Our customers load lathes and machining centres by hand, and they want one machine that takes out a finished part and puts in a blank in a single visit. We need a floor-mounted six-axis robot arm, complete with pedestal and double gripper.

1. Payload: 35 kg on the tool face, tool included, with its centre up to 150 mm in front of that face.
2. Reach: at least 1,850 mm from the turning axis to the wrist centre. Total turn at least 300°.
3. Speed: at least 140°/s on the three main axes and 300°/s on the three wrist axes. Repeatability ±0.1 mm.
4. Parts: up to 5 kg and oily. Blanks are 85 to 120 mm across, finished parts 20 to 65 mm. Grip marks are allowed. No part may drop if the air fails.
5. Tool face: ISO 9409-1-80-6-M8.
6. Floor: eight M24 anchors at (±365, ±273) and (±273, ±365) mm from the turning axis. Everything that does not turn stays within 900 mm square.
7. Floors are hosed down: sockets, cables and bolted joints above the anchors stay at least 250 mm up. Expect coolant splash and oil mist.
8. Mass: at most 800 kg complete, for customers' hoists.
9. After a power cut the arm holds its pose and restarts without a reference run.
10. If the control fails at full speed and load, the three main axes stop mechanically and only cheap parts are spoilt (ISO 10218-1).
11. Moving cables can be changed on site with the main joints left bolted.
12. Supplies: our separate cabinet, with six 400 V three-phase servo drives and 24 V; air at 6 bar through 8 mm tube.
13. Volume: 300 a year, at a mid-market price.

We have machining, sheet-metal, welding, paint and assembly shops. We buy castings, forgings, mouldings, extrusions and catalogue drives from outside.

**Design reasoning**

**What the load asks of each joint**

I start with the arm stretched out level. I choose a shoulder 310 mm ahead of the turning axis, an 800 mm lower arm, and a forearm that runs 910 mm forward and 240 mm above the elbow. From elbow to wrist centre that is √(910² + 240²) = 941 mm, so the reach is 310 + 800 + 941 = 2,051 mm.

The tool face lies 164 mm beyond the wrist centre and the load 150 mm beyond that. The payload's lever at the shoulder is 2.055 m, and its moment 35 × 9.81 × 2.055 = 706 N m. A 21.5 N m motor through a 1:139 cycloidal reducer, less about 20% losses, gives 2,390 N m continuously. The remaining 1,684 N m carries 172 kg m of arm.

An iron lower arm of about 53 kg at 0.4 m uses 21 kg m. That leaves some 125 kg at a mean 1.2 m for everything from the elbow out, of which motors and reducers take about 58 kg. Aluminium shells of roughly 50 kg fit that budget. In ductile iron the same walls would weigh about 130 kg, so elbow housing, neck, fork and tilt housing are A356.

The lower arm stays iron. In aluminium it would save about 33 kg, or 130 N m at the shoulder, but it would flex more than twice as much, and it also has to root two crash stops.

The other axes:
- **Axis 1** carries no weight, only inertia. I estimate 540 kg m² at full reach, so the 4,400 N m peak reaches 180°/s in about 0.4 s. Its reducer also takes the tilting moment: 4,400 N m from the shoulder at peak, plus about 260 kg at 310 mm, makes 5.2 kN m against 7.06 allowed.
- **Axis 3** sees 35 × 9.81 × 1.255 = 431 N m from the payload. The full 125 kg budget, 0.4 m out from the elbow, adds 490 N m, which makes 921 against 1,050.
- **Axes 4 and 5** see 35 × 9.81 × 0.314 = 108 N m from the payload, against 145 and 140.
- **Axis 6** turns one 5 kg part at 159 mm, which is 8 N m against 76.

One arcminute of play is 0.6 mm at full reach. That rules out ordinary planetary gearboxes. I take cycloidal reducers for axes 1 to 3 and strain wave reducers for the wrist, all with their main bearings inside.

**Where the motors sit**

A parallelogram would let motor 3 stay on the turret, but it meets its dead points within 180° of travel. I want 222°, so that the forearm can fold down in front and also pass over the top. Motor 3 and its reducer therefore ride on the elbow.

For the wrist I consider motors behind the elbow, driving through nested shafts. They would fill the hollow of axis 4, which I need for cables. Motors 5 and 6 together weigh only 4.9 kg, about 80 N m at the shoulder, so they go forward. Motor 5 lies across the fork's root and drives by a toothed belt under the right cover. Motor 6 sits inside the tilt housing and drives its reducer directly. Motor 4 lies beside the elbow tube and belts to a hollow reducer, 48 to 60 teeth.

**Getting the cables past six joints**

A hollow reducer on axis 1 would push the motor off-centre and add a gear stage. I put motor 1 on the axis, in a well, and let the harness roll in a ring-shaped channel below, round the axis. The conduit is 42.5 mm and should not bend below three diameters, so the two runs must lie at least 255 mm apart. I give them 288 mm, which sets the base drum's height of 350 mm.

Axes 2 and 3 have free loops outside the arm. Through axis 4 the leads twist ±200° over 720 mm, or 280° a metre, where torsion cable is made for 360. At axis 5 they roll round a drum on the trunnion. A bought rotary feed-through takes air and signals across axis 6.

**Castings, plate and bar**

At 300 a year, die-casting tools for pieces half a metre long would not pay. The large shells are sand cast with mostly 1.5° of draft and 3 mm of machining stock. Base, turret and lower arm are ductile iron. A welded turret would need a box neck, a harness ring and two reducer seats joined without distortion; cores give all of these in one piece. The pilots of each cycloidal reducer and its motor are cut in one set-up, because the input gear sits on the motor's shaft and must run true inside the reducer.

The pedestal is the opposite case: flat and simple, so it is welded S235. It has a 19 mm floor plate on four pads, a 406 × 8 mm tube, four gussets and a top plate that is faced after welding. It lifts the base to 280 mm. At 5.2 kN m the worst anchor, 456 mm out, pulls about 2.9 kN before the machine's own weight and horizontal thrust are counted, which is little for an M24.

**The gripper**

Both grippers are the same bought unit, with 30 mm of stroke a side. With fingers directly on the jaws, the pads span 76 to 136 mm, which suits blanks. On the other gripper, carriers set the fingers 30 mm further in, for 16 to 76 mm. Each piston, 40 mm with a 16 mm rod, gives 1,056 mm² × 0.6 MPa = 633 N. With hardened teeth and an assumed friction of 0.4, two pads hold about 507 N. I estimate 165 N from a 5 kg part in the hardest stop. That is a factor of 3.1, where a friction grip should have at least 2; a 32 mm piston would hold about 290 N, a factor of only 1.8. The two pistons lie side by side, 46 mm apart, in a body 100 mm deep and 84 mm high. With two parts the tool weighs 16 + 10 = 26 kg of the 35. A check valve on each closing port traps the air.

**When the control fails**

At 180°/s the arm carries ½ × 540 × 3.14² = 2.7 kJ about axis 1. Rubber alone cannot take that in the space, so each main axis has a steel pin in a polyurethane sleeve, and the pin bends. By estimate the 36 mm pin of axis 1 bends at about 3.2 kN m, and over 48° it absorbs the 2.7 kJ. Each pin has a thread in its tip, so that it can be drawn and changed.

**Assembly and service**

Reducer 1, motor 1 and the harness go into the turret, the base is bolted on from below, and this unit goes onto the pedestal. Shoulder drive and lower arm follow. Elbow and forearm are built on the bench and hung on, then come the wrist drives, covers and tool. The axis 1 loop is changed through the connector panel and a hatch under the hood. The wrist's motor leads unplug behind the elbow's rear cap. Motor 6 is the awkward one: the tool flange and its reducer must come off too.

**Against the brief**

1. Payload: not shown yet at shoulder and elbow. Their sums allow 125 kg from the elbow out, and the machine as drawn is 93 kg over my budget. The drawn arm has to be summed before release, and its shells lightened if it exceeds this.
2. Reach and turn: met, 2,051 mm and 340°.
3. Speed: met, with 160°/s the slowest main axis and 330°/s the slowest wrist axis. Repeatability: to be tested.
4. Part sizes: met. Grip and hold without air: to be tested.
5. Tool face: met, with six M8 on an 80 mm circle, a 50 mm pilot and an 8 mm dowel hole.
6. Anchors and floor space: met for the machine itself; the plate is 800 mm square and the sockets end 404 mm behind the axis. That leaves 46 mm for the cabinet's plugs and the bends of their cables, too little for straight plugs. This part stays open until angled ones or a deeper-set panel are settled.
7. Height above the floor: met for everything that stands still: the lowest bolted joint is at 280 mm, and its screws end at 254. The arm can reach lower; I have yet to ask you whether it may be parked high while the floor is hosed. Splash: to be tested; covers go on sealant, and well and connector box drain.
8. Mass: met. I budgeted 621 kg, but the pieces as drawn add up to about 714 kg.
9. Power cut: every motor has a brake, and a lithium cell keeps the encoder counts. Brake holding at full reach is to be tested.
10. Crash stops: missed in one pose, and at one end of axes 2 and 3 if their drives still push. With the forearm over the top and the arm far back, the elbow can meet the hood before a stop acts, and a failed controller doesn't keep them apart. A stop that depends on both axes has to be worked out for this; the model doesn't have it. Otherwise both ends of all three axes are to be tested. By estimate a rolled fork cover meets the shoulder barrel at +84° of axis 3, and the lower arm meets the hood at −108° of axis 2. Stops at +87° and −101° would act too late, so they act at +63° and −91°. The pin of axis 3 takes 1 kJ of motion and up to 0.26 kJ of falling weight, which at 1.85 kN m bends it by 39°. The pad meets it 52 mm from its root and 160 mm from the axis, so it gives 52 × tan 39° = 42 mm, or 15° of the axis. The sleeve gives 2° more, and the forearm stops at about +80°. About axis 2 I estimate 370 kg m² at full reach, which is 1.4 kJ at 160°/s, and 0.5 kJ of falling weight. At 3.2 kN m that bends the pin by 34°, or 35 mm at 195 mm from the axis. With the sleeve this is 12°, and the arm stops at about −103°. All this holds only with the drives cut: at peak torque, 4.4 kN m over 12° adds 0.9 kJ on axis 2, and 1.9 kN m over 17° adds 0.6 kJ on axis 3, and both then overrun their clearances. Stronger pins, or a cut-off independent of the controller, must be worked out.
11. Cable change: provided for, to be tried on the first arm.
12. Supplies: met, with six 400 V motors, 24 V for brakes, valves and encoders, and an inlet for 8 mm tube. The encoders need 5 V, 0.6 A in all, and the cabinet offers only 24 V, so a converter for 1 A on the encoder board makes these 3 W.
13. Volume: the processes suit 300 a year. Price: not costed.

Some further limits remain. The long gripper bracket meets the fork before axis 5 reaches its ±130°, so the controller limits the bend with this tool. Until the missing stop is designed, which must come before release, only the controller keeps the elbow off the hood when the arm is far back: with the forearm over the top, the two can meet within the travel of axis 2, before any stop acts. The outside loops lean lightly on motor 1, the rear cap or the hood in extreme poses; they need guards against chafing, which aren't in the model yet. The lower arm's gland boss and upper pin boss are thick enough to risk shrinkage, so I will have them checked in the first castings.

design.py (build123d, millimetres) builds the pieces and their assembly, and ends with product, the parts list, where each made piece names the folder of its shop programs. Part 1 of 6:

FILE: design.py
"""Six-axis handling robot, 35 kg, on a welded pedestal, with a double gripper."""
import functools
import math
from collections import namedtuple

from build123d import *


Screws = namedtuple("Screws", "size length grip points kind", defaults=["ISO4762"])
Thread = namedtuple("Thread", "pitch clearance head counterbore key")
Motor = namedtuple("Motor", "flange plate body notch stator brake length cap pilot spigot shaft shaft_l screws plugs seal", defaults=[None])
Cycloid = namedtuple("Cycloid", "flange body output length seat floor back case_screws output_screws dowel motor inlet")
Plug = namedtuple("Plug", "d length thread")
Socket = namedtuple("Socket", "x up d nose proud thread")
Grommet = namedtuple("Grommet", "d bore rim length")
Clip = namedtuple("Clip", "bore width reach screw")
Gland = namedtuple("Gland", "d bore rim collar screws")
Pin = namedtuple("Pin", "d seat free boss buffer buffer_l puller vent")


def ring(d, count):
    """Places on a pitch circle, half a step off the x axis, where the dowel goes."""
    return tuple((d / 2 * math.cos(a), d / 2 * math.sin(a)) for a in (math.pi * (2 * k + 1) / count for k in range(count)))


def polar(r, degrees):
    return r * math.cos(math.radians(degrees)), r * math.sin(math.radians(degrees))


def corners(x, y):
    return (x, y), (-x, y), (-x, -y), (x, -y)


def pair(x, y):
    return (x, y), (-x, y)


def column(x, y):
    return (x, y), (x, -y)


CENTRE = ((0, 0),)
METRIC = {3: Thread(0.5, 3.4, 5.5, 6.5, 2.5), 4: Thread(0.7, 4.5, 7, 8, 3), 5: Thread(0.8, 5.5, 8.5, 9.5, 4),
          6: Thread(1, 6.6, 10, 11, 5), 8: Thread(1.25, 9, 13, 14, 6), 10: Thread(1.5, 11, 16, 18, 8),
          12: Thread(1.75, 13.5, 18, 20, 10), 16: Thread(2, 17.5, 24, 26, 14), 20: Thread(2.5, 22, 30, 33, 17)}
KEYS = {14: (5, 2), 19: (6, 2.5), 22: (6, 2.5), 32: (10, 3), 66: (8, 3)}  # DIN 6885: shaft -> width, height above it
DRAFT, STOCK, LEAD, PLAY = 1.5, 3, 1, 0.04  # casting draft and stock, lead-in chamfer, play of a spigot
LOOSE_PLAY, DRILL_POINT, CENTRE_HOLE = 0.15, 140, 7  # play in a seat that slides or is bonded; a drill's point; depth of a centre hole
MILLED_PLAY, SEAT_RELIEF = 0.1, 0.5  # in a large pilot that centres no gear; under a spigot whose flange bears
EDGE_BREAK = 0.5  # on the long cut edges that a hand meets
PRESS, SLIP = -0.03, 0.02  # reamed holes for m6 dowels, against their nominal size
MARK = (3, 2.5)  # a pair of drilled witness marks lines up at the zero of each axis: diameter, depth

# Axes
STAND_H = 280
SHOULDER_Y = 310
SHOULDER_Z, ARM_L, ROLL_Z = 790, 800, 240  # the stops of axes 2 and 3 act before the arm reaches the hood, or the fork the cheek
FOREARM_L, WRIST_BEND = 910, 39
TURN_Z, OUTPUT_X = 256, 128  # output faces of reducer 1, and of reducers 2 and 3
RATIOS = {1: 140, 2: 139, 3: 111, 4: 50, 5: 80, 6: 80}
RANGES = {1: (-170, 170), 2: (-90, 155), 3: (-160, 62), 4: (-200, 200), 5: (-130 - WRIST_BEND, 130 - WRIST_BEND), 6: (-360, 360)}

# Pedestal
PLATE, PLATE_CUT, PLATE_T = 800, 45, 19.05
ANCHORS, ANCHOR_D = ((365, 273), (273, 365)), 30  # for M24 chemical anchors
PAD, PAD_CUT = 160, 22
COLUMN_D, COLUMN_WALL, VENT_D = 406, 8, 290
TOP_T, TOP_BLANK_T, ISLAND_D = 30, 31.75, 312
COLUMN_H = STAND_H - TOP_T - 2 * PLATE_T
GUSSET_REACH, GUSSET_SLOPE, GUSSET_TOE, GUSSET_SNIPE = 377, 60, 10, 14

# Base
FOOT, FOOT_CUT, FOOT_T, FOOT_RECESS, FOOT_RECESS_L = 540, 27, 22, 8, 224
FOOT_SCREWS = Screws(20, 60, 34, corners(242, 203) + corners(203, 242))
FOOT_DOWELS, FOOT_DOWEL = ((238, -238), (-238, 238)), (12, 40)
FOOT_PAD_EDGE, FOOT_PAD_SLANT, FOOT_PAD_FACE = 173, 235, (326, 82, 148, 10)
DRUM_R, DRUM_H, DRUM_WALL, FLOOR_T = 252, 350, 7, 16  # as high as the rolling loop of axis 1 needs
CONE_R, DECK_R, CONE_WALL, DECK_HOLE, DECK_FLOOR = 162, 134, 10, 100, 226  # the hollow cone that carries reducer 1
BOX_W, BOX_Y = 262, -378
BOX_H, BOX_WALL, BOX_MOUTH, BOX_MID, BOX_RIM = 293, 10, (216, 236), 152, 18
BOX_DRAINS, BOX_DRAIN_D = pair(100, -345), 10  # at the lowest place, beyond the edge of the pedestal
PANEL, PANEL_T = (254, 274), 3.04
PANEL_SCREWS = Screws(5, 12, PANEL_T, corners(118, 128) + column(0, 128) + pair(118, 0))
POWER_X, SOCKET_UP = -65, 33
SOCKETS = {"power": Socket(POWER_X, SOCKET_UP, 42, 37, 16, 32), "air": Socket(-2, SOCKET_UP, 20, 17, 14, 16),
           "signal": Socket(40, SOCKET_UP, 28, 20, 23, 20), "user": Socket(82, SOCKET_UP, 28, 20, 23, 20),
           "arm power": Socket(POWER_X, -SOCKET_UP, 42, 37, 16, 32)}  # that of axes 3 to 6 lies under that of axes 1 and 2
SOCKET_KEYS = {"power": (0,), "arm power": (0, 130), "air": (), "signal": (0,), "user": (0, 130)}  # no plug fits another's socket
SOCKET_DEPTH, NUT_T = 22, 5
M32, M20 = Plug(38, 55, 32), Plug(26, 42, 20)  # the harness is plugged on behind the panel
INNER_PLUGS = {"power": M32, "arm power": M32, "signal": M20, "user": M20}
PANEL_EARTH, EARTH_STUD, EARTH_NUT = (POWER_X, -90), Screws(6, 12, PANEL_T, CENTRE), (6, 10, 5.2)  # the paint is masked round it
BOARD, BOARD_CORNER, BOARD_T, BOARD_Y = (180, 56), 3, 2.4, -246  # under the turret's hood
BOARD_SCREWS = Screws(3, 6, BOARD_T, corners(85, 23))
SPACER_L, SPACER_HEX, SPACER_STUDS = 8, 5.5, Screws(3, 6, 0, BOARD_SCREWS.points)
BOARD_OUTLETS, BOARD_INLET, BOARD_CELL = tuple((-62 + 21 * k, -17) for k in range(6)), (30, 14), (-66, 17.5)
CELL_PEGS, CELL_PEG_D = ((2.75, 6), (49.25, -6)), 2.6
CONVERTER, CONVERTER_PLACE = (12, 9, 11), (66, 4)  # makes the encoders' 5 V from 24 V
OUTLET_Z, OUTLET_BOSS, OUTLET_WINDOW = 62, (-257, -233, 30), 30  # where the old grease of reducer 1 leaves the drum: x from, x to, width
STOP_Y, STOP_BLOCK, STOP_EDGE = 323, (54, 46), 10
STOP_TOP, STOP_CROWN, STOP_BEAM_H = 343, 4, 44
# An overrun of axis 1, 2 or 3 bends a steel pin in a polyurethane sleeve. At full speed, reach and load, 3.2 kN m over 41 degrees
# take up the 2.3 kJ of axis 1, and 1.85 kN m over 39 degrees the 1.26 kJ of axis 3 with its falling weight
PINS, PIN_GRIP = {1: Pin(36, 54, 84, 62, 46, 46, 16, 9), 2: Pin(36, 54, 82, 62, 46, 46, 16, 9), 3: Pin(30, 45, 71, 52, 40, 20, 12, 8)}, 0.06
PULLER_L = 1.5  # how far a puller screws into the tip of a stop pin, in diameters
CHANNEL_R, CHANNEL_LOW, CHANNEL_HIGH = 207, 40, 328  # the rolling loop of axis 1
CHANNEL_BEND, CHANNEL_BULGE = 18, 158  # the angle round axis 1 at which its bend begins, and how far the bend reaches
SHELF_R, SHELF_ENDS, SHELF_Z, SHELF_LIP = (182, 234), (-200, -66), 300, (4, 30, 18)  # under its upper run; lip: radius, angle, length
LEDGE_R, LEDGE_W, LEDGE_ANGLES = 196, 20, range(-190, -72, 39)  # the shelf lies on ledges of the drum
SHELF_SCREWS = Screws(5, 12, PANEL_T, tuple(polar(226, degrees) for degrees in LEDGE_ANGLES), "ISO7380")
# The loops of axes 1 to 3 run in corrugated conduit, NW 36 (bore 36.5) and NW 29 (bore 29); elsewhere the lines are laced in bundles
BASE_CONDUIT, ARM_CONDUIT, TURRET_BUNDLE, TUBE_BUNDLE, WRIST_BUNDLE = 42.5, 34.5, 32, 21, 16
CLIP_T, CLIP_SQUEEZE = 2, 0.6
BASE_CLIP, ARM_CLIP = Clip(BASE_CONDUIT, 20, 34, Screws(6, 12, CLIP_T, CENTRE)), Clip(ARM_CONDUIT, 20, 29, Screws(6, 12, CLIP_T, CENTRE))
ROLL_CLIP, WRIST_CLIP = Clip(TUBE_BUNDLE, 15, 23, Screws(5, 12, CLIP_T, CENTRE)), Clip(WRIST_BUNDLE, 12, 18, Screws(4, 12, CLIP_T, CENTRE))
CLIP_ANGLES, CLIP_BOSS_SIZE = (-78, -92), (16, 22)  # two clips hold each end of the loop of axis 1; their bosses' diameter and height
CHEEK_CLIPS, ELBOW_CLIPS, CLIP_PITCH = (-93, 56, -1), (-117, -22, 1), 22  # the upper one of two: y and z from axes 2 and 3, and the side of its eye
GROMMET, HOSE_GROMMET = Grommet(56, TURRET_BUNDLE - 1, 64, 14), Grommet(16, 11, 21, 6)
LEAD_NOTCH, LEAD_RIM, LEAD_HOLES = 28, 3, {"power 1": -9, "encoder 1": 5}  # motor 1's leads leave the hood by a notch; their heights from its centre
GLAND = Gland(48, ARM_CONDUIT - CLIP_SQUEEZE, 76, 46, Screws(5, 12, 5, column(0, 32)))  # a split clamp for the conduit, on a flange
LEAD_GLAND = Gland(44, TUBE_BUNDLE - CLIP_SQUEEZE, 70, 34, Screws(5, 12, 5, pair(29, 0)))  # the same for a bundle
GLAND_SPIGOT_L, GLAND_COLLAR_L = 8, 22
LUG_T, LUG_L, LUG_WIRE_Z, BASE_EARTH, ARM_EARTH_Z = 2, 18, 3.2, (-160, 0, 150), 57
LINE_D = {"power 1": 12, "power 2": 12, "power 3": 10, **{f"power {k}": 7.5 for k in (4, 5, 6)}, **{f"encoder {k}": 5 for k in RATIOS},
          "signal": 8, "user": 5, "air": 8, "earth": 4, "tool": 4}
EARTH_SCREW = Screws(6, 12, LUG_T, CENTRE)

# Servo motors: mounting face at z = 0, shaft toward +z
M23, M17, M12 = Plug(26, 46, 23), Plug(20, 38, 17), Plug(18, 35, 12)  # keyed round plugs
ANGLE_Z, ANGLE_REACH, END_SOCKETS = 26, 34, column(12, 13)  # the M12 plugs are angled, and stand on their motor's end
PLUG_THREAD_L, AIR_GAP = 8, 0.5
MAIN_MOTOR = Motor(160, 16, 152, 49, 236, 286, 328, 104, 130, 7, 32, 50, Screws(10, 30, 16, ring(165, 4)), (M23, M17), (47, 7))
ELBOW_MOTOR = Motor(130, 14, 112, 43, 170, 220, 254, 84, 110, 7, 22, 50, Screws(8, 30, 14, ring(145, 4)), (M23, M17), (35, 7))
ROLL_MOTOR = Motor(120, 12, 92, 31, 150, 196, 250, 84, 95, 3, 19, 50, Screws(6, 35, 12, ring(130, 4)), (M23, M17))
ROLL_SHIELD = (18, 37)  # its front end shield has smaller notches: length, notch
BEND_MOTOR = Motor(80, 8, 80, 26, 105, 135, 158, 52, 70, 3, 19, 35, Screws(5, 14, 8, ring(90, 4)), (M12, M12))
FLANGE_MOTOR = Motor(60, 7, 60, 20, 85, 115, 135, 46, 50, 4, 14, 30, Screws(4, 14, 7, ring(70, 4)), (M12, M12), (24, 7))

# Cycloidal reducers: output face at z = 0, body toward -z; seat, floor of the grease room and motor's face lie so far behind it
MAIN_REDUCER = Cycloid(325, 284, 245, 125, 70, 137, 162, Screws(12, 45, 24, ring(304, 16)), Screws(12, 45, 24, ring(200, 12)),
                       ((100, 0),), MAIN_MOTOR, ((48, -94),))
SHOULDER_REDUCER = Cycloid(295, 255, 222, 131, 72, 137, 162, Screws(10, 40, 20, ring(276, 16)), Screws(12, 45, 24, ring(176, 12)),
                           ((88, 0),), MAIN_MOTOR, ((36, -95),))
ELBOW_REDUCER = Cycloid(244, 204, 170, 92, 52, 112, 143, Screws(10, 40, 20, ring(226, 12)), Screws(10, 40, 24, ring(136, 12)),
                        ((68, 0),), ELBOW_MOTOR, ((30, 80),))
PILOT_L, SKIRT, CASE_SPIGOT_L = 6, 12, 14
OUTPUT_DOWEL, SMALL_DOWEL, DOWEL_ROOM = (10, 24), (8, 16), 0.3  # each is trapped between two blind holes, so much deeper than it goes in
DIAMOND_LAND, DIAMOND_WAIST = 0.2, 0.6  # the head of a diamond pin, in diameters
MAIN_BEARING_W, O_CORD, O_GROOVE = 14, 3, (2.5, 4.2)
O_RECESS, THIN_CORD = (0.77, 1.35), 1.5  # an O-ring round a spigot: depth and width of its recess, in cords
GEAR_HUB, GEAR_SHAFT, GEAR_TIP, GEAR_START, GEAR_END = 50, 28, 34, 9, 131  # input gear, from the motor's face
GEAR_SCREW = Screws(8, 90, 72, CENTRE)
GREASE_PLUG, GREASE_PITCH = (10, 8, 14, 3), 1  # ISO 9974-4: thread, its length, head, its height
GREASE_OUTLET, GREASE_TUBE = ((0, 30),), 8  # grease goes in beside the motor, and out through the reducer's output

# Turret
DISC_R = 262
DISC_Z, DECK_Z, DECK_T, RIM_WALL, RIM_DROP = 354, 450, 18, 10, 12  # the rim hangs over the drum
HUB_R, HUB_NECK_R = 176, 152
BOX_FLOOR, BOX_SECTOR = 9, (45, 215)  # a floor closes the ring under the deck between these angles
WELL_TOP, WELL_FLOOR, WELL_REAR = (162, 150, 65), (138, 127, 42), -145  # half width, front, corner radius
HOOD_HALF, HOOD_FRONT, HOOD_R = 162, -142, 300
HOOD_H, HOOD_WALL, HOOD_Z = 48, 5, DECK_Z + 2
HOOD_SCREWS = Screws(6, 30, 19, pair(128, -259) + pair(50, -285))
HATCH, LEAD_PORT_X, LEAD_PORT_Z = (80, -162, -236), -68, 22  # under the hood: half width, from, to; the centre of the hood's notch
WELL_DRAIN_D, WELL_DRAIN_Y = 16, -20  # from the well's floor out through the rim
EAR_X, EAR_Y, EAR_R = 238, -223, 35
EYES, EYE_PAD, EYE_Z, PAD_START = pair(200, 121) + pair(200, -137), 34, DECK_Z + 8, 169  # M16 for lifting eyes
LONG_PAD_Y, LONG_PAD_END, PAD_LINK_H = -67, 246, 3
WIDE_PAD = ((PAD_START, 50, 3), (246, 50, 20), (246, 95, 60), (214, 138, 30), (PAD_START, 138, 3))
TIE_BAR, TIE_BAR_X = (14, 92, 6), -170
TIE_BAR_SCREWS = Screws(5, 14, 6, column(0, 35))
CHEEK_R, CHEEK_CUT, CHEEK_BACK = 160, 16, 141
CHEEK_DOME = (133, 120)  # stands out toward motor 2
NOSE = ((DISC_Z, -100, 104, 92, 286), (DECK_Z, -106, 110, 156, 336), (534, -102, 110, 160, 348),
        (618, -84, 110, 160, 366), (706, -12, 110, 190, 400))  # z, x from, x to, y from, y to
NOSE_R, NOSE_WALL, NOSE_EXIT, NOSE_WINDOW = 34, 12, (-112, 258, 495), (48, 194, 396)  # window: diameter, y, z
STOP_LUG_X, STOP_LUG = (58, 108), ((96, 764, 5), (146, 764, 5), (180, 787), (180, 640), (96, 690, 8))
FRONT_STOP_X, FRONT_STOP = (66, 110), ((354, 626), (367, 590, 4), (340, 562), (326, 562), (326, 626))
CHEEK_PAD_X, CHEEK_PAD = (72, 106), ((396, 659), (406, 656), (455, 708), (467, 748), (458, 748), (396, 670))
ZERO_LUG_X, ZERO_LUG = (35, 69), ((158, 790), (127, 821, 2), (112, 802, 4), (150, 750), (165, 750), (165, 790))
TURRET_PIN_Z = 384
GATE_FLAT = (1.2, 422)  # where the gate is milled off the rim: depth, height

# Lower arm
ARM_IN, ARM_OUT, ARM_PARTING = OUTPUT_X - PILOT_L, 256, 212
BARREL_R, BARREL_EDGE, BARREL_FACE_R = 150, 232, 124
BARREL_WALL, BARREL_LIP, BARREL_MOUTH, BARREL_HOLE, SCREW_FLOOR = 10, 14, 214, 90, 202
BEAM = ((0, 141, 131, 250), (100, 130, 130, 252), (200, 111, 131, 250), (300, 96, 133, 246), (400, 90, 134, 243),
        (500, 92, 133, 245), (600, 104, 131, 249), (700, 124, 130, 252), (800, 139, 131, 250))  # z, half depth, x from, x to
OVAL_FULL, BEAM_WALL = 0.85, 8
HEAD_PAD, HEAD_PAD_X = (21, 128, 155), (219, 242)  # y from, y to, top; its outer face slopes
HEAD_RIB = (13, 4, 131, 140)  # along each end of that pad: width, height, and the ramp that it starts with
HEAD_NOTCH, HEAD_NOTCH_ANGLES = (30, 36, 2.5), (22, 153)  # two vees in the rim of the head: length, width, depth; round axis 3 from +y
WINDOW_X, HEAD_WINDOW, FOOT_WINDOW = (185, 239), (18, -112), (18, 146)
ARM_PORT_Y, ARM_PORT_Z = 40, 410  # beyond motor 1 in every pose of axis 2, and short of the elbow housing in every pose of axis 3
ARM_PORTS, ARM_BOSS_X, GLAND_WALL = pair(-ARM_PORT_Y, ARM_PORT_Z), 126, 18
ARM_PIN_Z, ARM_PIN_X = 195, {2: 160, 3: 171}  # the stop pins are rooted 52 behind the lugs that they meet, so that they bend at 62 and 35 kN
PIN_ROOM, PIN_BEND = 14, 36  # each stands in a pocket so much wider than itself, which flares by this angle
STOP_PIN_R, STOP_PIN_ANGLE, OVERRUN = 160, -58, 1  # round axis 3 from +y; degrees from the range's end to the stop
ARM_COVER_D, ARM_COVER_T = 242, 6
ARM_COVER_SCREWS = Screws(5, 12, 3, ring(228, 6), "ISO7380")

# Elbow housing, from the elbow axis
TUBE_R, TUBE_REAR, TUBE_FRONT, TUBE_END_R = 119, -114, 290, 108
TUBE_WALL, TUBE_MOUTH, TUBE_RIM = 9, 196, 18
ELBOW_R = 140
WEB = ((-20, -12, 73, -120, 132), (ROLL_Z - 90, -68, 73, -104, 238))  # z, x from, x to, y from, y to
WEB_TOE = (-80, 70, 212, 230)  # the rib across the tube that the neck ends in: x from, x to, y from, y to
CASE_END, CASE_Y, CASE_HALF, CASE_STEP = -246, (136, 205), 72, (-127, 128)
CASE_ROOM, CASE_ROOM_HALF = (149, 194), 56
ROLL_TRAVEL, ROLL_TRAVEL_X, NUT_PLATE = 6, 1, (104, 9.53, 88)  # motor 4's slots and their middle; width, thickness and hole
DRAW_SCREWS = Screws(4, 16, 6, pair(30, 0))  # through the side case's cover into the nut plate: they tension the roll belt
CASE_COVER, CASE_COVER_T, CASE_COVER_EDGE = (68, 138, 6), 12, 4
CASE_COVER_SCREWS = Screws(4, 12, 4, corners(18, 62))
ROLL_MOTOR_X, ROLL_BELT_Y, ROLL_BELT_W = -192, 171, 20
CAP_L, CAP_WALL = 19, 5
CAP_SCREWS = Screws(5, 16, 7, ring(212, 6))
ELBOW_PLATE, ELBOW_PLATE_T, ELBOW_PLATE_Y, ELBOW_PLATE_Z = 230, 6.35, 102, ROLL_Z + 125
ELBOW_PLATE_SCREWS, RIB_W, RIB_HALF = Screws(6, 16, ELBOW_PLATE_T, corners(50, 106)), 22, 62
VALVE_COVER, VALVE_COVER_X, VALVE_COVER_WALL = (86, 200, 46), -68, 4
VALVE_COVER_SCREWS = Screws(4, 14, ELBOW_PLATE_T, corners(37, 81))
VALVE, VALVE_Y, VALVE_SCREWS = (58, 80, 36), 45, Screws(4, 14, ELBOW_PLATE_T, column(0, 28))
VALVE_PORTS = {"air": (0, 26, 14, 14), "user": (-19, 26, 15, 42), "switches": (19, 26, 10, 32),
               **{k: (14 * k - 21, 9, 9, 12) for k in range(4)}}  # fittings and plugs on the block's rear face: x, z, diameter, length
HOSE_X, HOSE_Y, HOSE_HOLE, EXHAUSTS, EXHAUST_D = -52, -50, 36, pair(14, -86), 8
ELBOW_PORT = (-62, -77, ROLL_Z - 114)
STOP_PAD_T, STOP_PAD_R = 45, 182
SOCKET_PLATE, SOCKET_TONGUE = (40, -38, 78), (91, 22)  # half width, bottom, top; its tongue's end and half height
SOCKET_EAR, SOCKET_EAR_Y = (72, 18, 46), -34  # x from, thickness, top
SOCKET_PLATE_SCREWS, ELBOW_EARTH = Screws(5, 12, PANEL_T, column(83, 13)), (81, 34)
WRIST_SOCKETS, WRIST_NUT_T = {M23: (-20, 58), M17: (20, 58)}, 3  # one for the power of motors 5 and 6, one for their encoders
ZERO_MARK = (127, 23, 16)  # out to x, length, width

# Axis 4: hollow strain wave reducer, output face at z = 0
ROLL_FACE = TUBE_FRONT + 5
ROLL_OUTPUT, ROLL_BODY, ROLL_RING_L, ROLL_L, ROLL_SPIGOT, BULKHEAD_T = 214, 176, 40, 76, 120, 22
ROLL_SHAFT, ROLL_SHAFT_END, ROLL_BORE, ROLL_SHAFT_L = 70, 66, 52, 150
ROLL_CASE_SCREWS, ROLL_OUTPUT_SCREWS = Screws(8, 45, 30, ring(148, 8)), Screws(8, 30, 18, ring(195, 12))
ROLL_DOWEL = ((97.5, 0),)
GUIDE_D, GUIDE_BORE, GUIDE_FLANGE, GUIDE_L = 48, 41, (96, 4), 160
GUIDE_SCREWS = Screws(4, 12, 4, ring(85, 4))

# HTD 5M belts and pulleys
BELT_PITCH, BELT_T, CORD_LINE, GROOVE = 5, 1.8, 0.57, (2.16, 3.1, 4)  # groove: depth, width at its belly and at its mouth
ROLL_TEETH, BEND_TEETH = (48, 60), 36
ROLL_PULLEY_W, ROLL_HUB, SET_SCREW = 24, (86, 12), (5, 8)
BEND_BELT_X, BEND_BELT_W = 124, 15

# Roll flange and neck
ROLL_FLANGE_Y, ROLL_FLANGE_L, ROLL_FLANGE_RIM, ROLL_FLANGE_BORE = TUBE_FRONT + 1, 34, 14, 112
NECK_L, NECK_REAR_R, NECK_WAIST, NECK_FLARE, NECK_FRONT_R, NECK_COLLAR = 211, 85, (81, 111), (84, 165), 88, 15
NECK_WALL, NECK_MOUTH, NECK_RIM, NECK_BORE, NECK_SPIGOT, NECK_FLOOR = 7, 134, 26, 80, 96, 137
NECK_REAR_SCREWS, NECK_FRONT_SCREWS = Screws(8, 35, 20, ring(152, 8)), Screws(8, 35, 20, ring(118, 8))
NECK_REAR_DOWEL, NECK_FRONT_DOWEL = ((76, 0),), ((59, 0),)

# Fork, from the wrist centre
FORK_REAR = ROLL_FLANGE_Y + ROLL_FLANGE_L + NECK_L - FOREARM_L
FORK_LEFT, FORK_RIGHT, FORK_EDGE, FORK_CROWN = -115, 123, 12, 13
FORK_SIDE, FORK_TAIL_SLOPE, FORK_BLEND = (100, 102, -348), 48, 19  # half height, nose radius, tail
FORK_ROOM, FORK_MOUTH, FORK_WALL, FORK_RIM, FORK_BACK_T = (90, 92, -338), (72, 88, -334), 10, 14, 26
SLOT_HALF, SLOT_BEND, SLOT_END, SLOT_LIP, SCOOP_END, SCOOP_HALF = 77, -95, -132, 28, -197, 62
SCOOP_FACET = ((62, -150), (52, -182, 95))
BUMPER_Y, BUMPER = -150, (30, 10, 6, 10)  # diameter, height, stud, its length
COVER_FOOT, COVER_TOP, COVER_H = (82, 100, -346), (71, 86, -333), 20
COVER_WALL = 4
COVER_SCREWS = Screws(4, 12, 5, column(-270, 77) + column(-160, 77) + column(-50, 77) + column(45, 77) + ((94, 0), (-340, 0)))
SADDLE, SADDLE_Y = (54, 35), -330
SADDLE_BORE, SADDLE_GRIP, SADDLE_Z = 28, 0.5, FORK_SIDE[0]  # the hose lies level with the fork's back
SADDLE_SCREWS = Screws(4, 12, 4, pair(22.5, 0))
BEND_MOTOR_Y, SLIDE_X, SLIDE, SLIDE_TRAVEL, MOTOR_WINDOW = -235, 100, (100, 118, 6.35), 6, (94, 86)
SLIDE_SCREWS = Screws(5, 16, SLIDE[2], corners(30, 52))
JACK_BLOCK, JACK_Y, JACK_L = (10, 34, 12), -166, 30
JACK_BLOCK_SCREWS = Screws(4, 20, 12, column(0, 11))

# Axis 5: strain wave reducer in the right cheek, bearing and trunnion in the left
BEND_FACE, BEND_OUTPUT, BEND_BODY, BEND_FLANGE, BEND_SEAT, BEND_L, BEND_SHAFT = 58, 80, 112, 138, 92, 54, 19
BEND_CASE_SCREWS, BEND_OUTPUT_SCREWS = Screws(5, 25, 14, ring(125, 12)), Screws(8, 25, 15.6, ring(52, 6), "ISO10644")
BEND_WALL, BEND_DOWEL, WASHER = 14, ((26, 0),), (16, 1.6)
BEARING, BEARING_X, BEARING_SHOULDER, BEARING_FLOAT = (100, 125, 13), -98, 119, 0.5  # 6820-2RS C3, as its trunnion is of aluminium
TRUNNION_SPIGOT, TRUNNION_BORE, TRUNNION_LIP = 72, 40, (106, 4)
TRUNNION_SCREWS = Screws(5, 30, 20, ring(85, 6))
# The wrist's leads wind on a drum of the trunnion, out of a rolling loop under the left cover.
DRUM, DRUM_GAP, LOOP_R, LOOP_CLIP_Y, LOOP_BEND_Y = (70, 60, 22), 16, 45, -140, -196  # outside, inside, height; the chord that it is cut off at
FORK_EARTH, FORK_BOSS = (-150, 64), (18, 56, 34)  # width, z from, depth
ROLL_CLIP_Y, ROLL_CLIP_Z = -255, 65  # the twist of axis 4 ends at this clip

# Tilt housing: y runs along axis 6
BALL_R, BALL_HALF, BALL_TOP, BALL_CROWN, BALL_END = 120, 75, 80, 14, 106
BALL_WALL, BALL_RIM, BALL_MOUTH, BALL_REAR_MOUTH = 9, 19, 88, 84
BALL_PORT, BALL_PORT_Y = (-45, -50), 91  # the tool's lines leave forward, beside reducer 6
STAY, STAY_PLACE, STAY_Y, STAY_SEAT = (10, 100), (45, -50), 93, 17  # the pin that keeps the feed-through's ring from turning
TILT_CAP_D, TILT_CAP_T = 110, 4
TILT_CAP_SCREWS = Screws(4, 12, TILT_CAP_T, ring(95, 4), "ISO10642")

# Axis 6: strain wave reducer with its crossed roller bearing round the outside, output face at z = 0
TOOL_FACE, SWIVEL_OUTPUT, SWIVEL_FLANGE, SWIVEL_SEAT = 146, 86, 110, 34
SWIVEL_SPIGOT, SWIVEL_L, SWIVEL_CUP_L = 76, 46, 18  # the cup's floor lies so far behind the output face
SWIVEL_CAM, SWIVEL_CAM_W = 61, 12  # the wave generator of size 25, in a pitch circle of 63.5
MOTOR_FLANGE_D, SWIVEL_MOTOR_Y = 112, 86
SWIVEL_CASE_SCREWS, CAM_SCREW = Screws(4, 40, 28, ring(102, 12)), Screws(5, 12, 3, CENTRE)
SWIVEL_OUTPUT_SCREWS, SWIVEL_DOWEL = Screws(6, 20, 9, tuple(p for p in ring(64, 12) if abs(p[0]) < 30)), ((-32, 0),)  # clear of the dowels
TOOL_FLANGE_D, TOOL_FLANGE_T, TOOL_FLANGE_BORE = 100, 18, 28
ISO_PILOT, ISO_SCREWS, ISO_DOWEL = (50, 6), Screws(8, 25, 16, ring(80, 6)), ((40, 0),)  # ISO 9409-1-80-6-M8

# Double gripper
ADAPTER_D, ADAPTER_L = 126, 60  # a rotary feed-through for air and signals, which leaves axis 6 without a loop
ADAPTER_SPIGOT, ADAPTER_CORE, ADAPTER_HEAD, ADAPTER_EAR = 40, 102, (118, 26), (22, 10)
ADAPTER_FITTING, ADAPTER_INLETS, ADAPTER_OUTLETS = (8, 8), (57.5, 11), ring(26, 6)  # inlets: radius, degrees apart
BRACKET_DOWEL, GRIPPER_DOWELS = ((50, 0),), pair(44, 0)
BRACKET, TONGUE, TONGUE_SLOT = (126, 414, 22), (56, 232, 16), (34, 16, 212)
SPARE_HOLES, SPARE_HOLE_D = (*pair(17, -187), (0, -197), *pair(23, -39), (0, -45)), 5
BRACKET_SCREWS, BRACKET_WINDOWS = Screws(8, 30, 13, corners(38, 36)), ((60, 42, 88), (60, 34, 160))
GRIPPER, GRIPPER_PITCH, GRIPPER_SCREWS = (112, 100, 84), 318, Screws(8, 25, 13, corners(42, 38))
JAW_X, JAW_T, JAW_H, JAW_STROKE = 73, 30, 86, 30
ROD_D, ROD_L, ROD_Y, ROD_Z = 16, 159, -23, (24, 58)
PISTON, PISTON_X = (40, 12), -22
PORT_X, PORT, CHECK_VALVE = 27, (10, 14), (14, 22, 5)  # diameter, length, thread
FINGER_L, FINGER_FOOT, FINGER_STEM, FINGER_TIP, FINGER_NOSE = 84, (40, 12), 22, 17, (14, 24)
FINGER_SCREWS = Screws(6, 20, 12, column(0, 31))
GRIP_PAD, GRIP_PAD_Z, GRIP_PAD_SCREWS = (35, 34, 28), 66, Screws(5, 25, 12, pair(9, 0))
TOOTH_PITCH, TOOTH_H = 4, 1.7
CARRIER, CARRIER_SIDE_Z, CARRIER_SIDE_SCREWS = (24, 80, 32), 22, Screws(6, 30, 17, pair(11, 0))


# Work planes: the normal points out of the face that is named.
def up(z, x=0, y=0):
    return Plane((x, y, z), (1, 0, 0), (0, 0, 1))


def down(z, x=0, y=0):
    return Plane((x, y, z), (1, 0, 0), (0, 0, -1))


def right(x, y=0, z=0):
    return Plane((x, y, z), (0, 1, 0), (1, 0, 0))


def left(x, y=0, z=0):
    return Plane((x, y, z), (0, 1, 0), (-1, 0, 0))


def front(y, x=0, z=0):
    return Plane((x, y, z), (1, 0, 0), (0, 1, 0))


def rear(y, x=0, z=0):
    return Plane((x, y, z), (1, 0, 0), (0, -1, 0))


def behind(plane, depth):
    """The far face of a wall of that depth."""
    return Plane(plane.origin - plane.z_dir * depth, plane.x_dir, -plane.z_dir)


def lean(height):
    return abs(height) * math.tan(math.radians(DRAFT))


# Sketches
def outline(plane, points):
    """A polygon; a third number rounds its corner."""
    clockwise = sum(a[0] * b[1] - a[1] * b[0] for a, b in zip(points, [*points[1:], points[0]])) < 0
    with BuildSketch(plane) as sketch:
        Polygon(*[p[:2] for p in points[::-1 if clockwise else 1]], align=None)
        for p in points:
            if len(p) > 2 and p[2]:
                fillet(sketch.vertices().sort_by_distance((*p[:2], 0))[0], p[2])
    return sketch.sketch.face()


def block(plane, x0, x1, y0, y1, r=0):
    return outline(plane, [(x0, y0, r), (x1, y0, r), (x1, y1, r), (x0, y1, r)])


def oblong(plane, width, height, r=0):
    return block(plane, -width / 2, width / 2, -height / 2, height / 2, r)


def octagon(plane, width, cut, r=0):
    h = width / 2
    return outline(plane, [(*p, r) for p in ((h, cut - h), (h, h - cut), (h - cut, h), (cut - h, h), (-h, h - cut), (-h, cut - h), (cut - h, -h), (h - cut, -h))])


def discs(plane, d, points=CENTRE):
    with BuildSketch(plane) as sketch:
        with Locations(*points):
            Circle(d / 2)
    return sketch.sketch


def slotted(plane, d, travel, points=CENTRE):
    with BuildSketch(plane) as sketch:
        with Locations(*points):
            SlotCenterToCenter(travel, d)
    return sketch.sketch


def hexagon(plane, across):
    return outline(plane, [polar(across / math.sqrt(3), 60 * k) for k in range(6)])


def spin(plane, profile, mode=Mode.ADD):
    """Revolves a profile of (radius, height) about the plane's normal."""
    revolve(outline(Plane(plane.origin, plane.x_dir, -plane.y_dir), profile), Axis(plane.origin, plane.z_dir), mode=mode)


def blend(r):
    """Fillets the corner where the last feature meets the rest of a casting."""
    fillet(edges(Select.NEW), r)


def drafted(sketch, above, below, mode=Mode.ADD):
    """A prism that narrows both ways from the parting that its sketch lies on."""
    with BuildPart() as prism:
        for amount in (above, -below):
            if amount:
                extrude(sketch, amount, taper=DRAFT)
    add(prism.part, mode=mode)


# Machined features. Each is noted under its name, and the programs take it from there.
Facing = namedtuple("Facing", "name plane region")
Seat = namedtuple("Seat", "name plane d depth lead")
Slots = namedtuple("Slots", "name plane d depth region")
Holes = namedtuple("Holes", "name plane points d depth thread thread_depth counterbore countersink reamed fine", defaults=[0, 0, None, 0, False, 0])
CUTS, _noted = {}, []


def piece(build):
    """Builds a piece once, and files its machined features in CUTS."""
    @functools.cache
    @functools.wraps(build)
    def built(*sizes):
        _noted.clear()
        shape = build(*sizes)
        CUTS[built, *sizes] = {cut.name: cut for cut in _noted}
        return shape
    return built


def cuts(make, *sizes):
    make(*sizes)
    return CUTS[make, *sizes]


def skim(name, plane, width, height=None, r=0):
    """Takes the stock off a round or oblong face."""
    region = oblong(plane, width, height, r) if height else discs(plane, width).face()
    extrude(region, 3 * STOCK, mode=Mode.SUBTRACT)
    _noted.append(Facing(name, plane, region))


def seat(name, plane, d, depth, lead=LEAD):
    """A round recess with a flat floor and a lead-in."""
    mouth = [(d / 2, -lead), (d / 2 + lead, 0)] if lead else [(d / 2, 0)]
    spin(plane, [(0, 0), (0, -depth), (d / 2, -depth), *mouth], Mode.SUBTRACT)
    _noted.append(Seat(name, plane, d, depth, lead))


def slots(name, plane, d, travel, depth, points=CENTRE):
    region = slotted(plane, d, travel, points)
    extrude(region, -depth, mode=Mode.SUBTRACT)
    _noted.append(Slots(name, plane, d, depth, region))


def point_length(d):
    return d / 2 / math.tan(math.radians(DRILL_POINT / 2))


def drill(*sizes, **more):
    holes = Holes(*sizes, **more)
    r, steps = holes.d / 2, []
    if holes.thread:
        steps = [(r, -holes.thread_depth), (holes.thread / 2, -holes.thread_depth), (holes.thread / 2, 0)]
    elif holes.counterbore:
        steps = [(r, -holes.counterbore[1]), (holes.counterbore[0] / 2, -holes.counterbore[1]), (holes.counterbore[0] / 2, 0)]
    elif holes.countersink:
        steps = [(r, r - holes.countersink / 2), (holes.countersink / 2, 0)]
    with BuildPart() as hole:
        spin(Plane.XY, [(0, 0), (0, -holes.depth - point_length(holes.d)), (r, -holes.depth), *(steps or [(r, 0)])])
    with Locations(holes.plane), Locations(*holes.points):
        add(hole.part, mode=Mode.SUBTRACT)
    _noted.append(holes)


def tap(name, plane, screws, through=0, fine=0):
    """Threads that run two pitches past the screws' tips, or right through a wall."""
    pitch = fine or METRIC[screws.size].pitch
    depth = math.ceil(2 * (max(through, screws.length - screws.grip) + 2 * pitch)) / 2
    drill(name, plane, screws.points, round(screws.size - pitch + 0.01, 1), depth + 2.5 * pitch, screws.size, depth, fine=fine)


def clear(name, plane, screws, thick=0):
    """Clearance holes; where the wall is thicker than the screws' grip, their heads are sunk."""
    size, sunk = METRIC[screws.size], max(thick - screws.grip, 0)
    wide = size.counterbore + 1.5 * (screws.kind == "ISO7380")
    drill(name, plane, screws.points, size.clearance, screws.grip + sunk + 0.1, counterbore=(wide, sunk) if sunk else None,
          countersink=2.24 * screws.size + 0.2 if screws.kind == "ISO10642" else 0)


def ream(name, plane, points, d, depth):
    drill(name, plane, points, d, depth, countersink=round(d) + 0.6, reamed=True)


def mark(name, plane):
    """A witness mark, drilled from just above a cast face."""
    drill(name, plane.offset(1), CENTRE, MARK[0], MARK[1] + 1)


def grease_port(name, plane, points, through):
    """A spot face and the thread of a grease plug."""
    drill(f"{name} face", plane, points, GREASE_PLUG[0] - GREASE_PITCH, through + 3, counterbore=(GREASE_PLUG[2] + 4, GREASE_PLUG[3]))
    tap(f"{name} thread", plane.offset(-GREASE_PLUG[3]), Screws(*GREASE_PLUG[:2], 0, points), through * (points == CENTRE), GREASE_PITCH)


def keyed(plane, shaft, grow=0):
    """The section of a shaft with its key."""
    width, height = KEYS[shaft]
    with BuildSketch(plane) as sketch:
        Circle(shaft / 2 + grow / 2)
        Rectangle(shaft / 2 + height + 5 * grow, width + grow, align=(Align.MIN, Align.CENTER))
    return sketch.sketch


TURN_JOINT, SHOULDER_JOINT, ELBOW_JOINT = down(TURN_Z), right(OUTPUT_X, SHOULDER_Y, SHOULDER_Z), right(OUTPUT_X)


def grease_room(joint, unit, print_l):
    """The cored room for a cycloidal reducer and its input gear."""
    mouth, bore, hole = unit.flange / 2 + 3 - STOCK, unit.body / 2 - STOCK, unit.motor.pilot / 2 - STOCK
    spin(joint, [(0, print_l), (mouth - lean(print_l), print_l), (mouth, -SKIRT), (mouth - 1, STOCK - unit.seat), (bore, STOCK - unit.seat),
                 (bore - 1.5, -unit.floor, 10), (hole, -unit.floor), (hole, -unit.back - STOCK), (hole - 1, -unit.back - print_l), (0, -unit.back - print_l)])


def motor_pad(joint, unit):
    extrude(oblong(behind(joint, unit.back - 6), unit.motor.flange + 4, unit.motor.flange + 4, 14), 6 + STOCK, taper=DRAFT)


def o_recess(spigot, cord):
    """Diameter and depth of the recess that squeezes an O-ring by 23%."""
    return round(spigot + 2 * O_RECESS[1] * cord), round(O_RECESS[0] * cord, 2)


def reducer_seats(axis, joint, unit, outer_r):
    """Both sides of a housing for a cycloidal reducer. The pilots of reducer and motor are H7, and are cut in one set-up, so that the input gear runs true."""
    back, motor, (recess, recess_l) = behind(joint, unit.back), unit.motor, o_recess(unit.motor.pilot, O_CORD)
    skim(f"Skirt {axis}", joint.offset(-SKIRT), 2 * outer_r + 4)
    seat(f"Flange seat {axis}", joint.offset(-SKIRT), unit.flange + 6, unit.seat - SKIRT)
    seat(f"Reducer pilot {axis}", joint.offset(-unit.seat), unit.body + PLAY, CASE_SPIGOT_L + 2)
    seat(f"Motor pilot {axis}", joint.offset(-unit.floor), motor.pilot + PLAY, unit.back - unit.floor, 0)
    tap(f"Reducer threads {axis}", joint.offset(-unit.seat), unit.case_screws)
    skim(f"Motor face {axis}", back, motor.flange + 6, motor.flange + 6, 10)
    seat(f"O-ring recess {axis}", back, recess, recess_l, 0)
    seat(f"Motor lead-in {axis}", back.offset(-recess_l), motor.pilot + PLAY, LEAD, LEAD / 2)
    tap(f"Motor threads {axis}", back, motor.screws)
    grease_port(f"Grease inlet {axis}", back, unit.inlet, unit.back - unit.floor + 3)


def output_seats(axis, joint, unit, floor):
    """The wall that is bolted to a cycloidal reducer's output."""
    inside = joint.offset(unit.output_screws.grip)
    seat(f"Output pilot {axis}", behind(joint, PILOT_L), unit.output + MILLED_PLAY, PILOT_L)
    clear(f"Output holes {axis}", behind(joint, 0), unit.output_screws._replace(grip=unit.output_screws.grip + STOCK))
    ream(f"Output dowel {axis}", behind(joint, 0), unit.dowel, OUTPUT_DOWEL[0] + PRESS, OUTPUT_DOWEL[1] / 2 + DOWEL_ROOM)
    seat(f"Screw floor {axis}", inside.offset(STOCK + 1), floor, STOCK + 1, 0)


# Pedestal
@piece
def make_floor_plate():
    with BuildPart() as plate:
        extrude(octagon(Plane.XY, PLATE, PLATE_CUT), PLATE_T)
        chamfer(plate.edges().filter_by(Plane.XY), EDGE_BREAK)
        extrude(discs(Plane.XY, ANCHOR_D, [p for anchor in ANCHORS for p in corners(*anchor)]), PLATE_T, mode=Mode.SUBTRACT)
    return plate.part


@piece
def make_foot_pad():
    h, middle = PAD / 2, (PLATE - PAD) / 2
    with BuildPart() as pad:
        extrude(outline(Plane.XY, [(h, PAD_CUT - h), (h, h - PLATE_CUT), (h - PLATE_CUT, h), (PAD_CUT - h, h), (-h, h - PAD_CUT),
                                   (-h, PLATE_CUT - h), (PLATE_CUT - h, -h), (h - PAD_CUT, -h)]), PLATE_T)
        extrude(discs(Plane.XY, ANCHOR_D, [(x - middle, y - middle) for x, y in ANCHORS]), PLATE_T, mode=Mode.SUBTRACT)
    return pad.part


@piece
def make_column():
    with BuildPart() as tube:
        with BuildSketch():
            Circle(COLUMN_D / 2)
            Circle(COLUMN_D / 2 - COLUMN_WALL, mode=Mode.SUBTRACT)
        extrude(amount=COLUMN_H)
    return tube.part


@piece
def make_gusset():
    toe = GUSSET_REACH - COLUMN_D / 2
    top = toe - (COLUMN_H - GUSSET_TOE) / math.tan(math.radians(GUSSET_SLOPE))
    with BuildPart() as gusset:  # the sniped corners clear the column's welds
        extrude(outline(Plane.XY, [(GUSSET_SNIPE, 0), (toe, 0), (toe, GUSSET_TOE), (top, COLUMN_H), (GUSSET_SNIPE, COLUMN_H),
                                   (0, COLUMN_H - GUSSET_SNIPE), (0, GUSSET_SNIPE)]), PLATE_T)
    return gusset.part


@piece
def make_top_plate():
    with BuildPart() as plate:
        extrude(octagon(Plane.XY, FOOT, FOOT_CUT), TOP_T)
        chamfer(plate.edges().filter_by(Plane.XY), EDGE_BREAK)
        extrude(discs(Plane.XY, ISLAND_D), TOP_BLANK_T)  # left unfaced for the clamps, under the base's hollow
        extrude(discs(Plane.XY, VENT_D), TOP_BLANK_T, mode=Mode.SUBTRACT)
        tap("Base threads", up(TOP_T), FOOT_SCREWS, TOP_T)
        ream("Base dowels", up(TOP_T), FOOT_DOWELS, FOOT_DOWEL[0] + PRESS, FOOT_DOWEL[1] / 2 + 2)
    return plate.part


# Base
def clip_rise(clip):
    return clip.bore / 2 + CLIP_T + 0.5


def channel_clip_places(z):
    """The bosses that the harness clips hang from, for a run at that height in the channel of axis 1."""
    return [Plane((*polar(CHANNEL_R - BASE_CLIP.reach, degrees), z + clip_rise(BASE_CLIP) - CLIP_T), (*polar(1, degrees), 0), (0, 0, 1)) for degrees in CLIP_ANGLES]


def barrel_clip_places(joint, unit, y, z, side):
    """The feet of two harness clips on the back of a barrel, beside its motor."""
    return [Plane(joint.origin + (2 - unit.back, y, z - drop), (0, side, 0), (-1, 0, 0)) for drop in (0, CLIP_PITCH)]


def tap_clips(name, places, clip):
    tap(name, places[0], clip.screw._replace(points=[tuple(places[0].to_local_coords(place.origin))[:2] for place in places]))


BASE_CLIP_PLACES, TURRET_CLIP_PLACES = channel_clip_places(CHANNEL_LOW), channel_clip_places(CHANNEL_HIGH)
CHEEK_CLIP_PLACES, ELBOW_CLIP_PLACES = barrel_clip_places(SHOULDER_JOINT, SHOULDER_REDUCER, *CHEEK_CLIPS), barrel_clip_places(ELBOW_JOINT, ELBOW_REDUCER, *ELBOW_CLIPS)
BASE_EARTH_PLACE = rear(*BASE_EARTH).rotated((0, 180, 0))
OUTLET_PLACE, MARK_1_Z = left(OUTLET_BOSS[0], 0, OUTLET_Z), DISC_Z - RIM_DROP

@functools.cache
def base_skin():
    h, cut, bottom = FOOT / 2, FOOT / 2 - FOOT_CUT, up(-STOCK)
    side = [(h, -cut, 4), (h, -FOOT_RECESS_L / 2 - FOOT_RECESS), (h - FOOT_RECESS, -FOOT_RECESS_L / 2), (h - FOOT_RECESS, FOOT_RECESS_L / 2),
            (h, FOOT_RECESS_L / 2 + FOOT_RECESS), (h, cut, 4), (cut, h, 4), (-cut, h, 4)]
    with BuildPart() as skin:
        drafted(outline(bottom, side + [(-p[0], -p[1], *p[2:]) for p in side]), FOOT_T + STOCK, 0)
        for k in range(4):  # corner pads
            drafted(outline(bottom.rotated((0, 0, 90 * k)), [(h, FOOT_PAD_EDGE), (h, cut, 4), (cut, h, 4), (FOOT_PAD_EDGE, h),
                                                             (FOOT_PAD_EDGE, FOOT_PAD_SLANT, 20), (FOOT_PAD_SLANT, FOOT_PAD_EDGE, 20)]), FOOT_SCREWS.grip + 2 * STOCK, 0)
        spin(Plane.XY, [(0, 0), (DRUM_R + 6, 0), (DRUM_R + 6, FOOT_T), (DRUM_R, FOOT_T + 6), (DRUM_R - lean(DRUM_H), DRUM_H, 3), (0, DRUM_H)])
        with BuildPart() as box:  # connector box
            drafted(block(bottom, -BOX_W / 2 - 2, BOX_W / 2 + 2, BOX_Y - 4 * STOCK, -DRUM_R / 2), BOX_H + STOCK, 0)
            split(bisect_by=front(BOX_Y - STOCK))
            fillet(box.edges().filter_by(Axis.Y).group_by(Axis.Z)[-1], 8)
        fillet([e for e in skin.edges(Select.NEW) if e.center().Z > FOOT_T + 8], 8)
        width, depth = STOP_BLOCK  # the stop of axis 1 is cast on, with a bevelled crown, a ridge and two shoulders
        less = 2 * lean(STOP_TOP - BOX_H)
        loft([oblong(up(BOX_H - 1, 0, -STOP_Y), width, depth), oblong(up(STOP_TOP, 0, -STOP_Y), width - less, depth - less),
              oblong(up(STOP_TOP + STOP_CROWN, 0, STOP_EDGE / 4 - STOP_Y), width - 2 * STOP_EDGE, depth - STOP_EDGE)], ruled=True)
        blend(3)
        extrude(oblong(up(STOP_TOP + STOP_CROWN, 0, STOP_EDGE / 2 - STOP_Y), 4, depth / 2), 1.5, taper=30)
        for x, y in pair(width / 2, -STOP_Y - depth / 2):
            extrude(oblong(up(STOP_TOP - 2, x, y), 2 * STOP_EDGE, depth - STOP_EDGE), 2 * STOP_CROWN, taper=-10, mode=Mode.SUBTRACT)
        drafted(block(up(FOOT_T - 1), *OUTLET_BOSS[:2], -OUTLET_BOSS[2] / 2, OUTLET_BOSS[2] / 2, 3), OUTLET_Z + OUTLET_BOSS[2] / 2 - FOOT_T, 0)
    return skin.part


@functools.cache
def base_room():
    """The hollow of the cone, the channel for the harness and the inside of the connector box, with their core prints."""
    rim, wall = TURN_Z + PILOT_L + STOCK, DRUM_R - DRUM_WALL
    deck = TURN_Z - MAIN_REDUCER.output_screws.grip - STOCK
    with BuildPart() as room:
        spin(Plane.XY, [(0, -30), (CONE_R - 3, -30), (CONE_R - 2, -STOCK), (DECK_R - CONE_WALL, deck, 4), (DECK_HOLE / 2, deck), (DECK_HOLE / 2, rim), (DECK_R, rim, 2),
                        (DECK_R, deck + 4, 20), (CONE_R + CONE_WALL - 5, FLOOR_T, 8), (wall, FLOOR_T, 8), (wall - lean(DRUM_H), DRUM_H), (wall - lean(DRUM_H + 40), DRUM_H + 40), (0, DRUM_H + 40)])
        extrude(block(front(BOX_Y + BOX_RIM), BOX_WALL - BOX_W / 2 + 5, BOX_W / 2 - BOX_WALL - 5, BOX_WALL - BOX_H, -BOX_WALL - 2, 12), -BOX_Y - BOX_RIM - CHANNEL_R)
        extrude(oblong(rear(BOX_Y + BOX_RIM, 0, BOX_MID), *BOX_MOUTH, 10), BOX_RIM + 20)
        extrude(discs(left(-DECK_R + 30, 0, OUTLET_Z), OUTLET_WINDOW), CONE_R - DECK_R + 45)
        with BuildPart(mode=Mode.SUBTRACT):
            for place in BASE_CLIP_PLACES:
                extrude(block(place, -CLIP_BOSS_SIZE[0], CLIP_BOSS_SIZE[0] / 2, -CLIP_BOSS_SIZE[0] / 2, CLIP_BOSS_SIZE[0] / 2, 5), FLOOR_T - 6 - place.origin.Z)
            extrude(discs(BASE_EARTH_PLACE, 20), -19, taper=-10)
            for degrees in LEDGE_ANGLES:
                ledge = [(LEDGE_R, SHELF_Z, 2), (DRUM_R, SHELF_Z), (DRUM_R, SHELF_Z - 26), (LEDGE_R, SHELF_Z - 8, 2)]
                extrude(outline(Plane.XZ.rotated((0, 0, degrees)), ledge), LEDGE_W / 2, both=True)
            extrude(block(up(0), *OUTLET_BOSS[:2], -OUTLET_BOSS[2] / 2, OUTLET_BOSS[2] / 2, 3), OUTLET_Z + OUTLET_BOSS[2] / 2)
            extrude(outline(front(-STOP_Y), [(x, z - BOX_H) for x, z in (*pair(BOX_W / 2, 0)[::-1], (BOX_W / 2, BOX_WALL + 8), *pair(STOP_BLOCK[0] / 2 + 10, STOP_BEAM_H), (-BOX_W / 2, BOX_WALL + 8))]),
                    STOP_BLOCK[1] / 2 - 4, both=True)  # the beam under the stop
    return room.part


@piece
def make_base():
    with BuildPart() as base:
        add(base_skin())
        add(base_room(), mode=Mode.SUBTRACT)
        skim("Underside", down(0, 0, (BOX_Y + FOOT / 2) / 2), FOOT + 20, FOOT / 2 - BOX_Y + 30)
        for k, degrees in enumerate(range(45, 360, 90), 1):
            skim(f"Corner pad {k}", up(FOOT_SCREWS.grip, *polar(FOOT_PAD_FACE[0], degrees)).rotated((0, 0, degrees)), *FOOT_PAD_FACE[1:])
        clear("Foot holes", down(0), FOOT_SCREWS._replace(grip=FOOT_SCREWS.grip + STOCK))
        drill("Foot dowels", down(0), [(x, -y) for x, y in FOOT_DOWELS], FOOT_DOWEL[0] + 0.1, FOOT_SCREWS.grip + STOCK + 2, countersink=FOOT_DOWEL[0] + 0.6)
        drill("Drains", down(0), [(x, -y) for x, y in BOX_DRAINS], BOX_DRAIN_D, FLOOR_T)
        skim("Deck", behind(TURN_JOINT, PILOT_L), 2 * DECK_R + 6)
        output_seats(1, TURN_JOINT, MAIN_REDUCER, DECK_FLOOR)
        tap_clips("Clip threads", BASE_CLIP_PLACES, BASE_CLIP)
        tap("Earth thread", BASE_EARTH_PLACE, EARTH_SCREW)
        tap("Shelf threads", up(SHELF_Z), SHELF_SCREWS)
        grease_port("Grease outlet", OUTLET_PLACE, CENTRE, OUTLET_BOSS[1] - OUTLET_BOSS[0])
        mark("Mark 1", right(DRUM_R - lean(MARK_1_Z), 0, MARK_1_Z - 6))
        skim("Panel face", rear(BOX_Y, 0, BOX_H / 2), BOX_W + 12, BOX_H + 12)
        tap("Panel threads", rear(BOX_Y, 0, BOX_MID), PANEL_SCREWS)
    return base.part


@piece
def make_connector_panel():
    with BuildPart() as panel:
        extrude(oblong(Plane.XY, *PANEL, 6), PANEL_T)
        for socket in SOCKETS.values():
            extrude(discs(Plane.XY, socket.thread + 0.4, [(socket.x, socket.up)]), PANEL_T, mode=Mode.SUBTRACT)
        extrude(discs(Plane.XY, METRIC[5].clearance, PANEL_SCREWS.points), PANEL_T, mode=Mode.SUBTRACT)
        extrude(discs(Plane.XY, METRIC[EARTH_STUD.size].clearance, [PANEL_EARTH]), PANEL_T, mode=Mode.SUBTRACT)
    return panel.part


def shelf_sheet():
    """The flat part of the shelf, with its holes."""
    with BuildSketch() as sketch:
        Circle(SHELF_R[1])
        Circle(SHELF_R[0], mode=Mode.SUBTRACT)
        add(outline(Plane.XY, [(0, 0), *(polar(2 * SHELF_R[1], degrees) for degrees in (SHELF_ENDS[0], sum(SHELF_ENDS) / 2, SHELF_ENDS[1]))]), mode=Mode.INTERSECT)
        with Locations(*SHELF_SCREWS.points):
            Circle(METRIC[SHELF_SCREWS.size].clearance / 2 + 0.25, mode=Mode.SUBTRACT)
    return sketch.sketch.face()


SHELF_EDGES = [Plane((*polar(sum(SHELF_R) / 2, degrees), 0), (*polar(1, degrees + side), 0), (0, 0, 1)) for degrees, side in zip(SHELF_ENDS, (-90, 90))]


@piece
def make_loop_shelf():
    """The upper run of the loop of axis 1 slides on it, and comes on to it over a lip at each end."""
    radius, angle, length = SHELF_LIP
    with BuildPart() as shelf:
        extrude(shelf_sheet(), PANEL_T)
        for edge in SHELF_EDGES:
            section = oblong(Plane(edge.location * right(0, 0, PANEL_T / 2).location), SHELF_R[1] - SHELF_R[0], PANEL_T)
            bend = Axis(edge.origin - edge.z_dir * radius, edge.y_dir)
            revolve(section, bend, angle)
            extrude(section.rotate(bend, angle), length)
    return shelf.part


@piece
def make_encoder_board():
    """Feeds the six encoders and keeps their count from a lithium cell."""
    with BuildPart() as board:
        extrude(oblong(Plane.XY, *BOARD, BOARD_CORNER), BOARD_T)
        extrude(discs(Plane.XY, 3.2, BOARD_SCREWS.points), BOARD_T, mode=Mode.SUBTRACT)
        extrude(discs(up(0, *BOARD_CELL), CELL_PEG_D, CELL_PEGS), BOARD_T, mode=Mode.SUBTRACT)
    return board.part


def stop_pin_profile(axis):
    """From the end that is pressed in to the tip."""
    pin = PINS[axis]
    r = (pin.d + PIN_GRIP) / 2
    return [(r - 1.5, -pin.seat), (r, 1.5 - pin.seat), (r, pin.free - 1.5), (r - 1.5, pin.free)]


@piece
def make_stop_pin(axis):
    """Of tough steel; once a crash has bent it, it is drawn by the thread in its tip and changed. Its bore vents the blind seat."""
    _, seat_l, free, *_, puller, vent = PINS[axis]
    with BuildPart() as pin:
        spin(Plane.XY, [(0, -seat_l), *stop_pin_profile(axis), (0, free)])
        tap("Puller thread", up(free), Screws(puller, PULLER_L * puller, 0, CENTRE))
        drill("Vent", up(free), CENTRE, vent, seat_l + free)
    return pin.part


# Turret
WELL_Z, TURRET_PIN_PLACE = TURN_Z + MAIN_REDUCER.back - 2, down(TURRET_PIN_Z, 0, STOP_Y)


def hood_outline(plane, inset=0):
    with BuildSketch(plane) as sketch:
        Circle(HOOD_R - inset)
        with Locations((0, HOOD_FRONT - inset)):
            Rectangle(2 * (HOOD_HALF - inset), HOOD_R, align=(Align.CENTER, Align.MAX), mode=Mode.INTERSECT)
        fillet(sketch.vertices().group_by(Axis.Y)[-1], 8)
        fillet(sketch.vertices().filter_by(lambda v: abs(v.X) > 1 and v.Y < HOOD_FRONT - 50), 20 - inset)
    return sketch.sketch.face()


def well_outline(plane, sizes, back, grow):
    half, y, r = sizes
    return outline(plane, [(-half - grow, back - grow, 4 + grow), (half + grow, back - grow, 4 + grow), (half + grow, y + grow, r + grow), (-half - grow, y + grow, r + grow)])


def well(grow):
    """The well that motor 1 stands in."""
    with BuildPart() as hollow:
        loft([well_outline(up(WELL_Z - grow), WELL_FLOOR, WELL_REAR + 2, grow), well_outline(up(DECK_Z), WELL_TOP, WELL_REAR, grow)], ruled=True)
        fillet(hollow.edges().group_by(Axis.Z)[0], 3 + grow)
    return hollow.part


def nose(inset):
    """The neck that carries the cheek; its walls run on down through the deck into the hub."""
    with BuildPart() as neck:
        loft([block(up(z), x0 + inset, x1 - inset, y0 + inset, y1 - inset, min(NOSE_R, (y1 - y0) / 2 - 2) - inset) for z, x0, x1, y0, y1 in NOSE])
    return neck.part


def cheek():
    with BuildPart() as barrel:
        spin(SHOULDER_JOINT, [(0, STOCK - SKIRT), (CHEEK_R, STOCK - SKIRT), (CHEEK_R, CHEEK_CUT - CHEEK_BACK, 10), (CHEEK_R - CHEEK_CUT, -CHEEK_BACK, 10), (0, -CHEEK_BACK)])
    return barrel.part
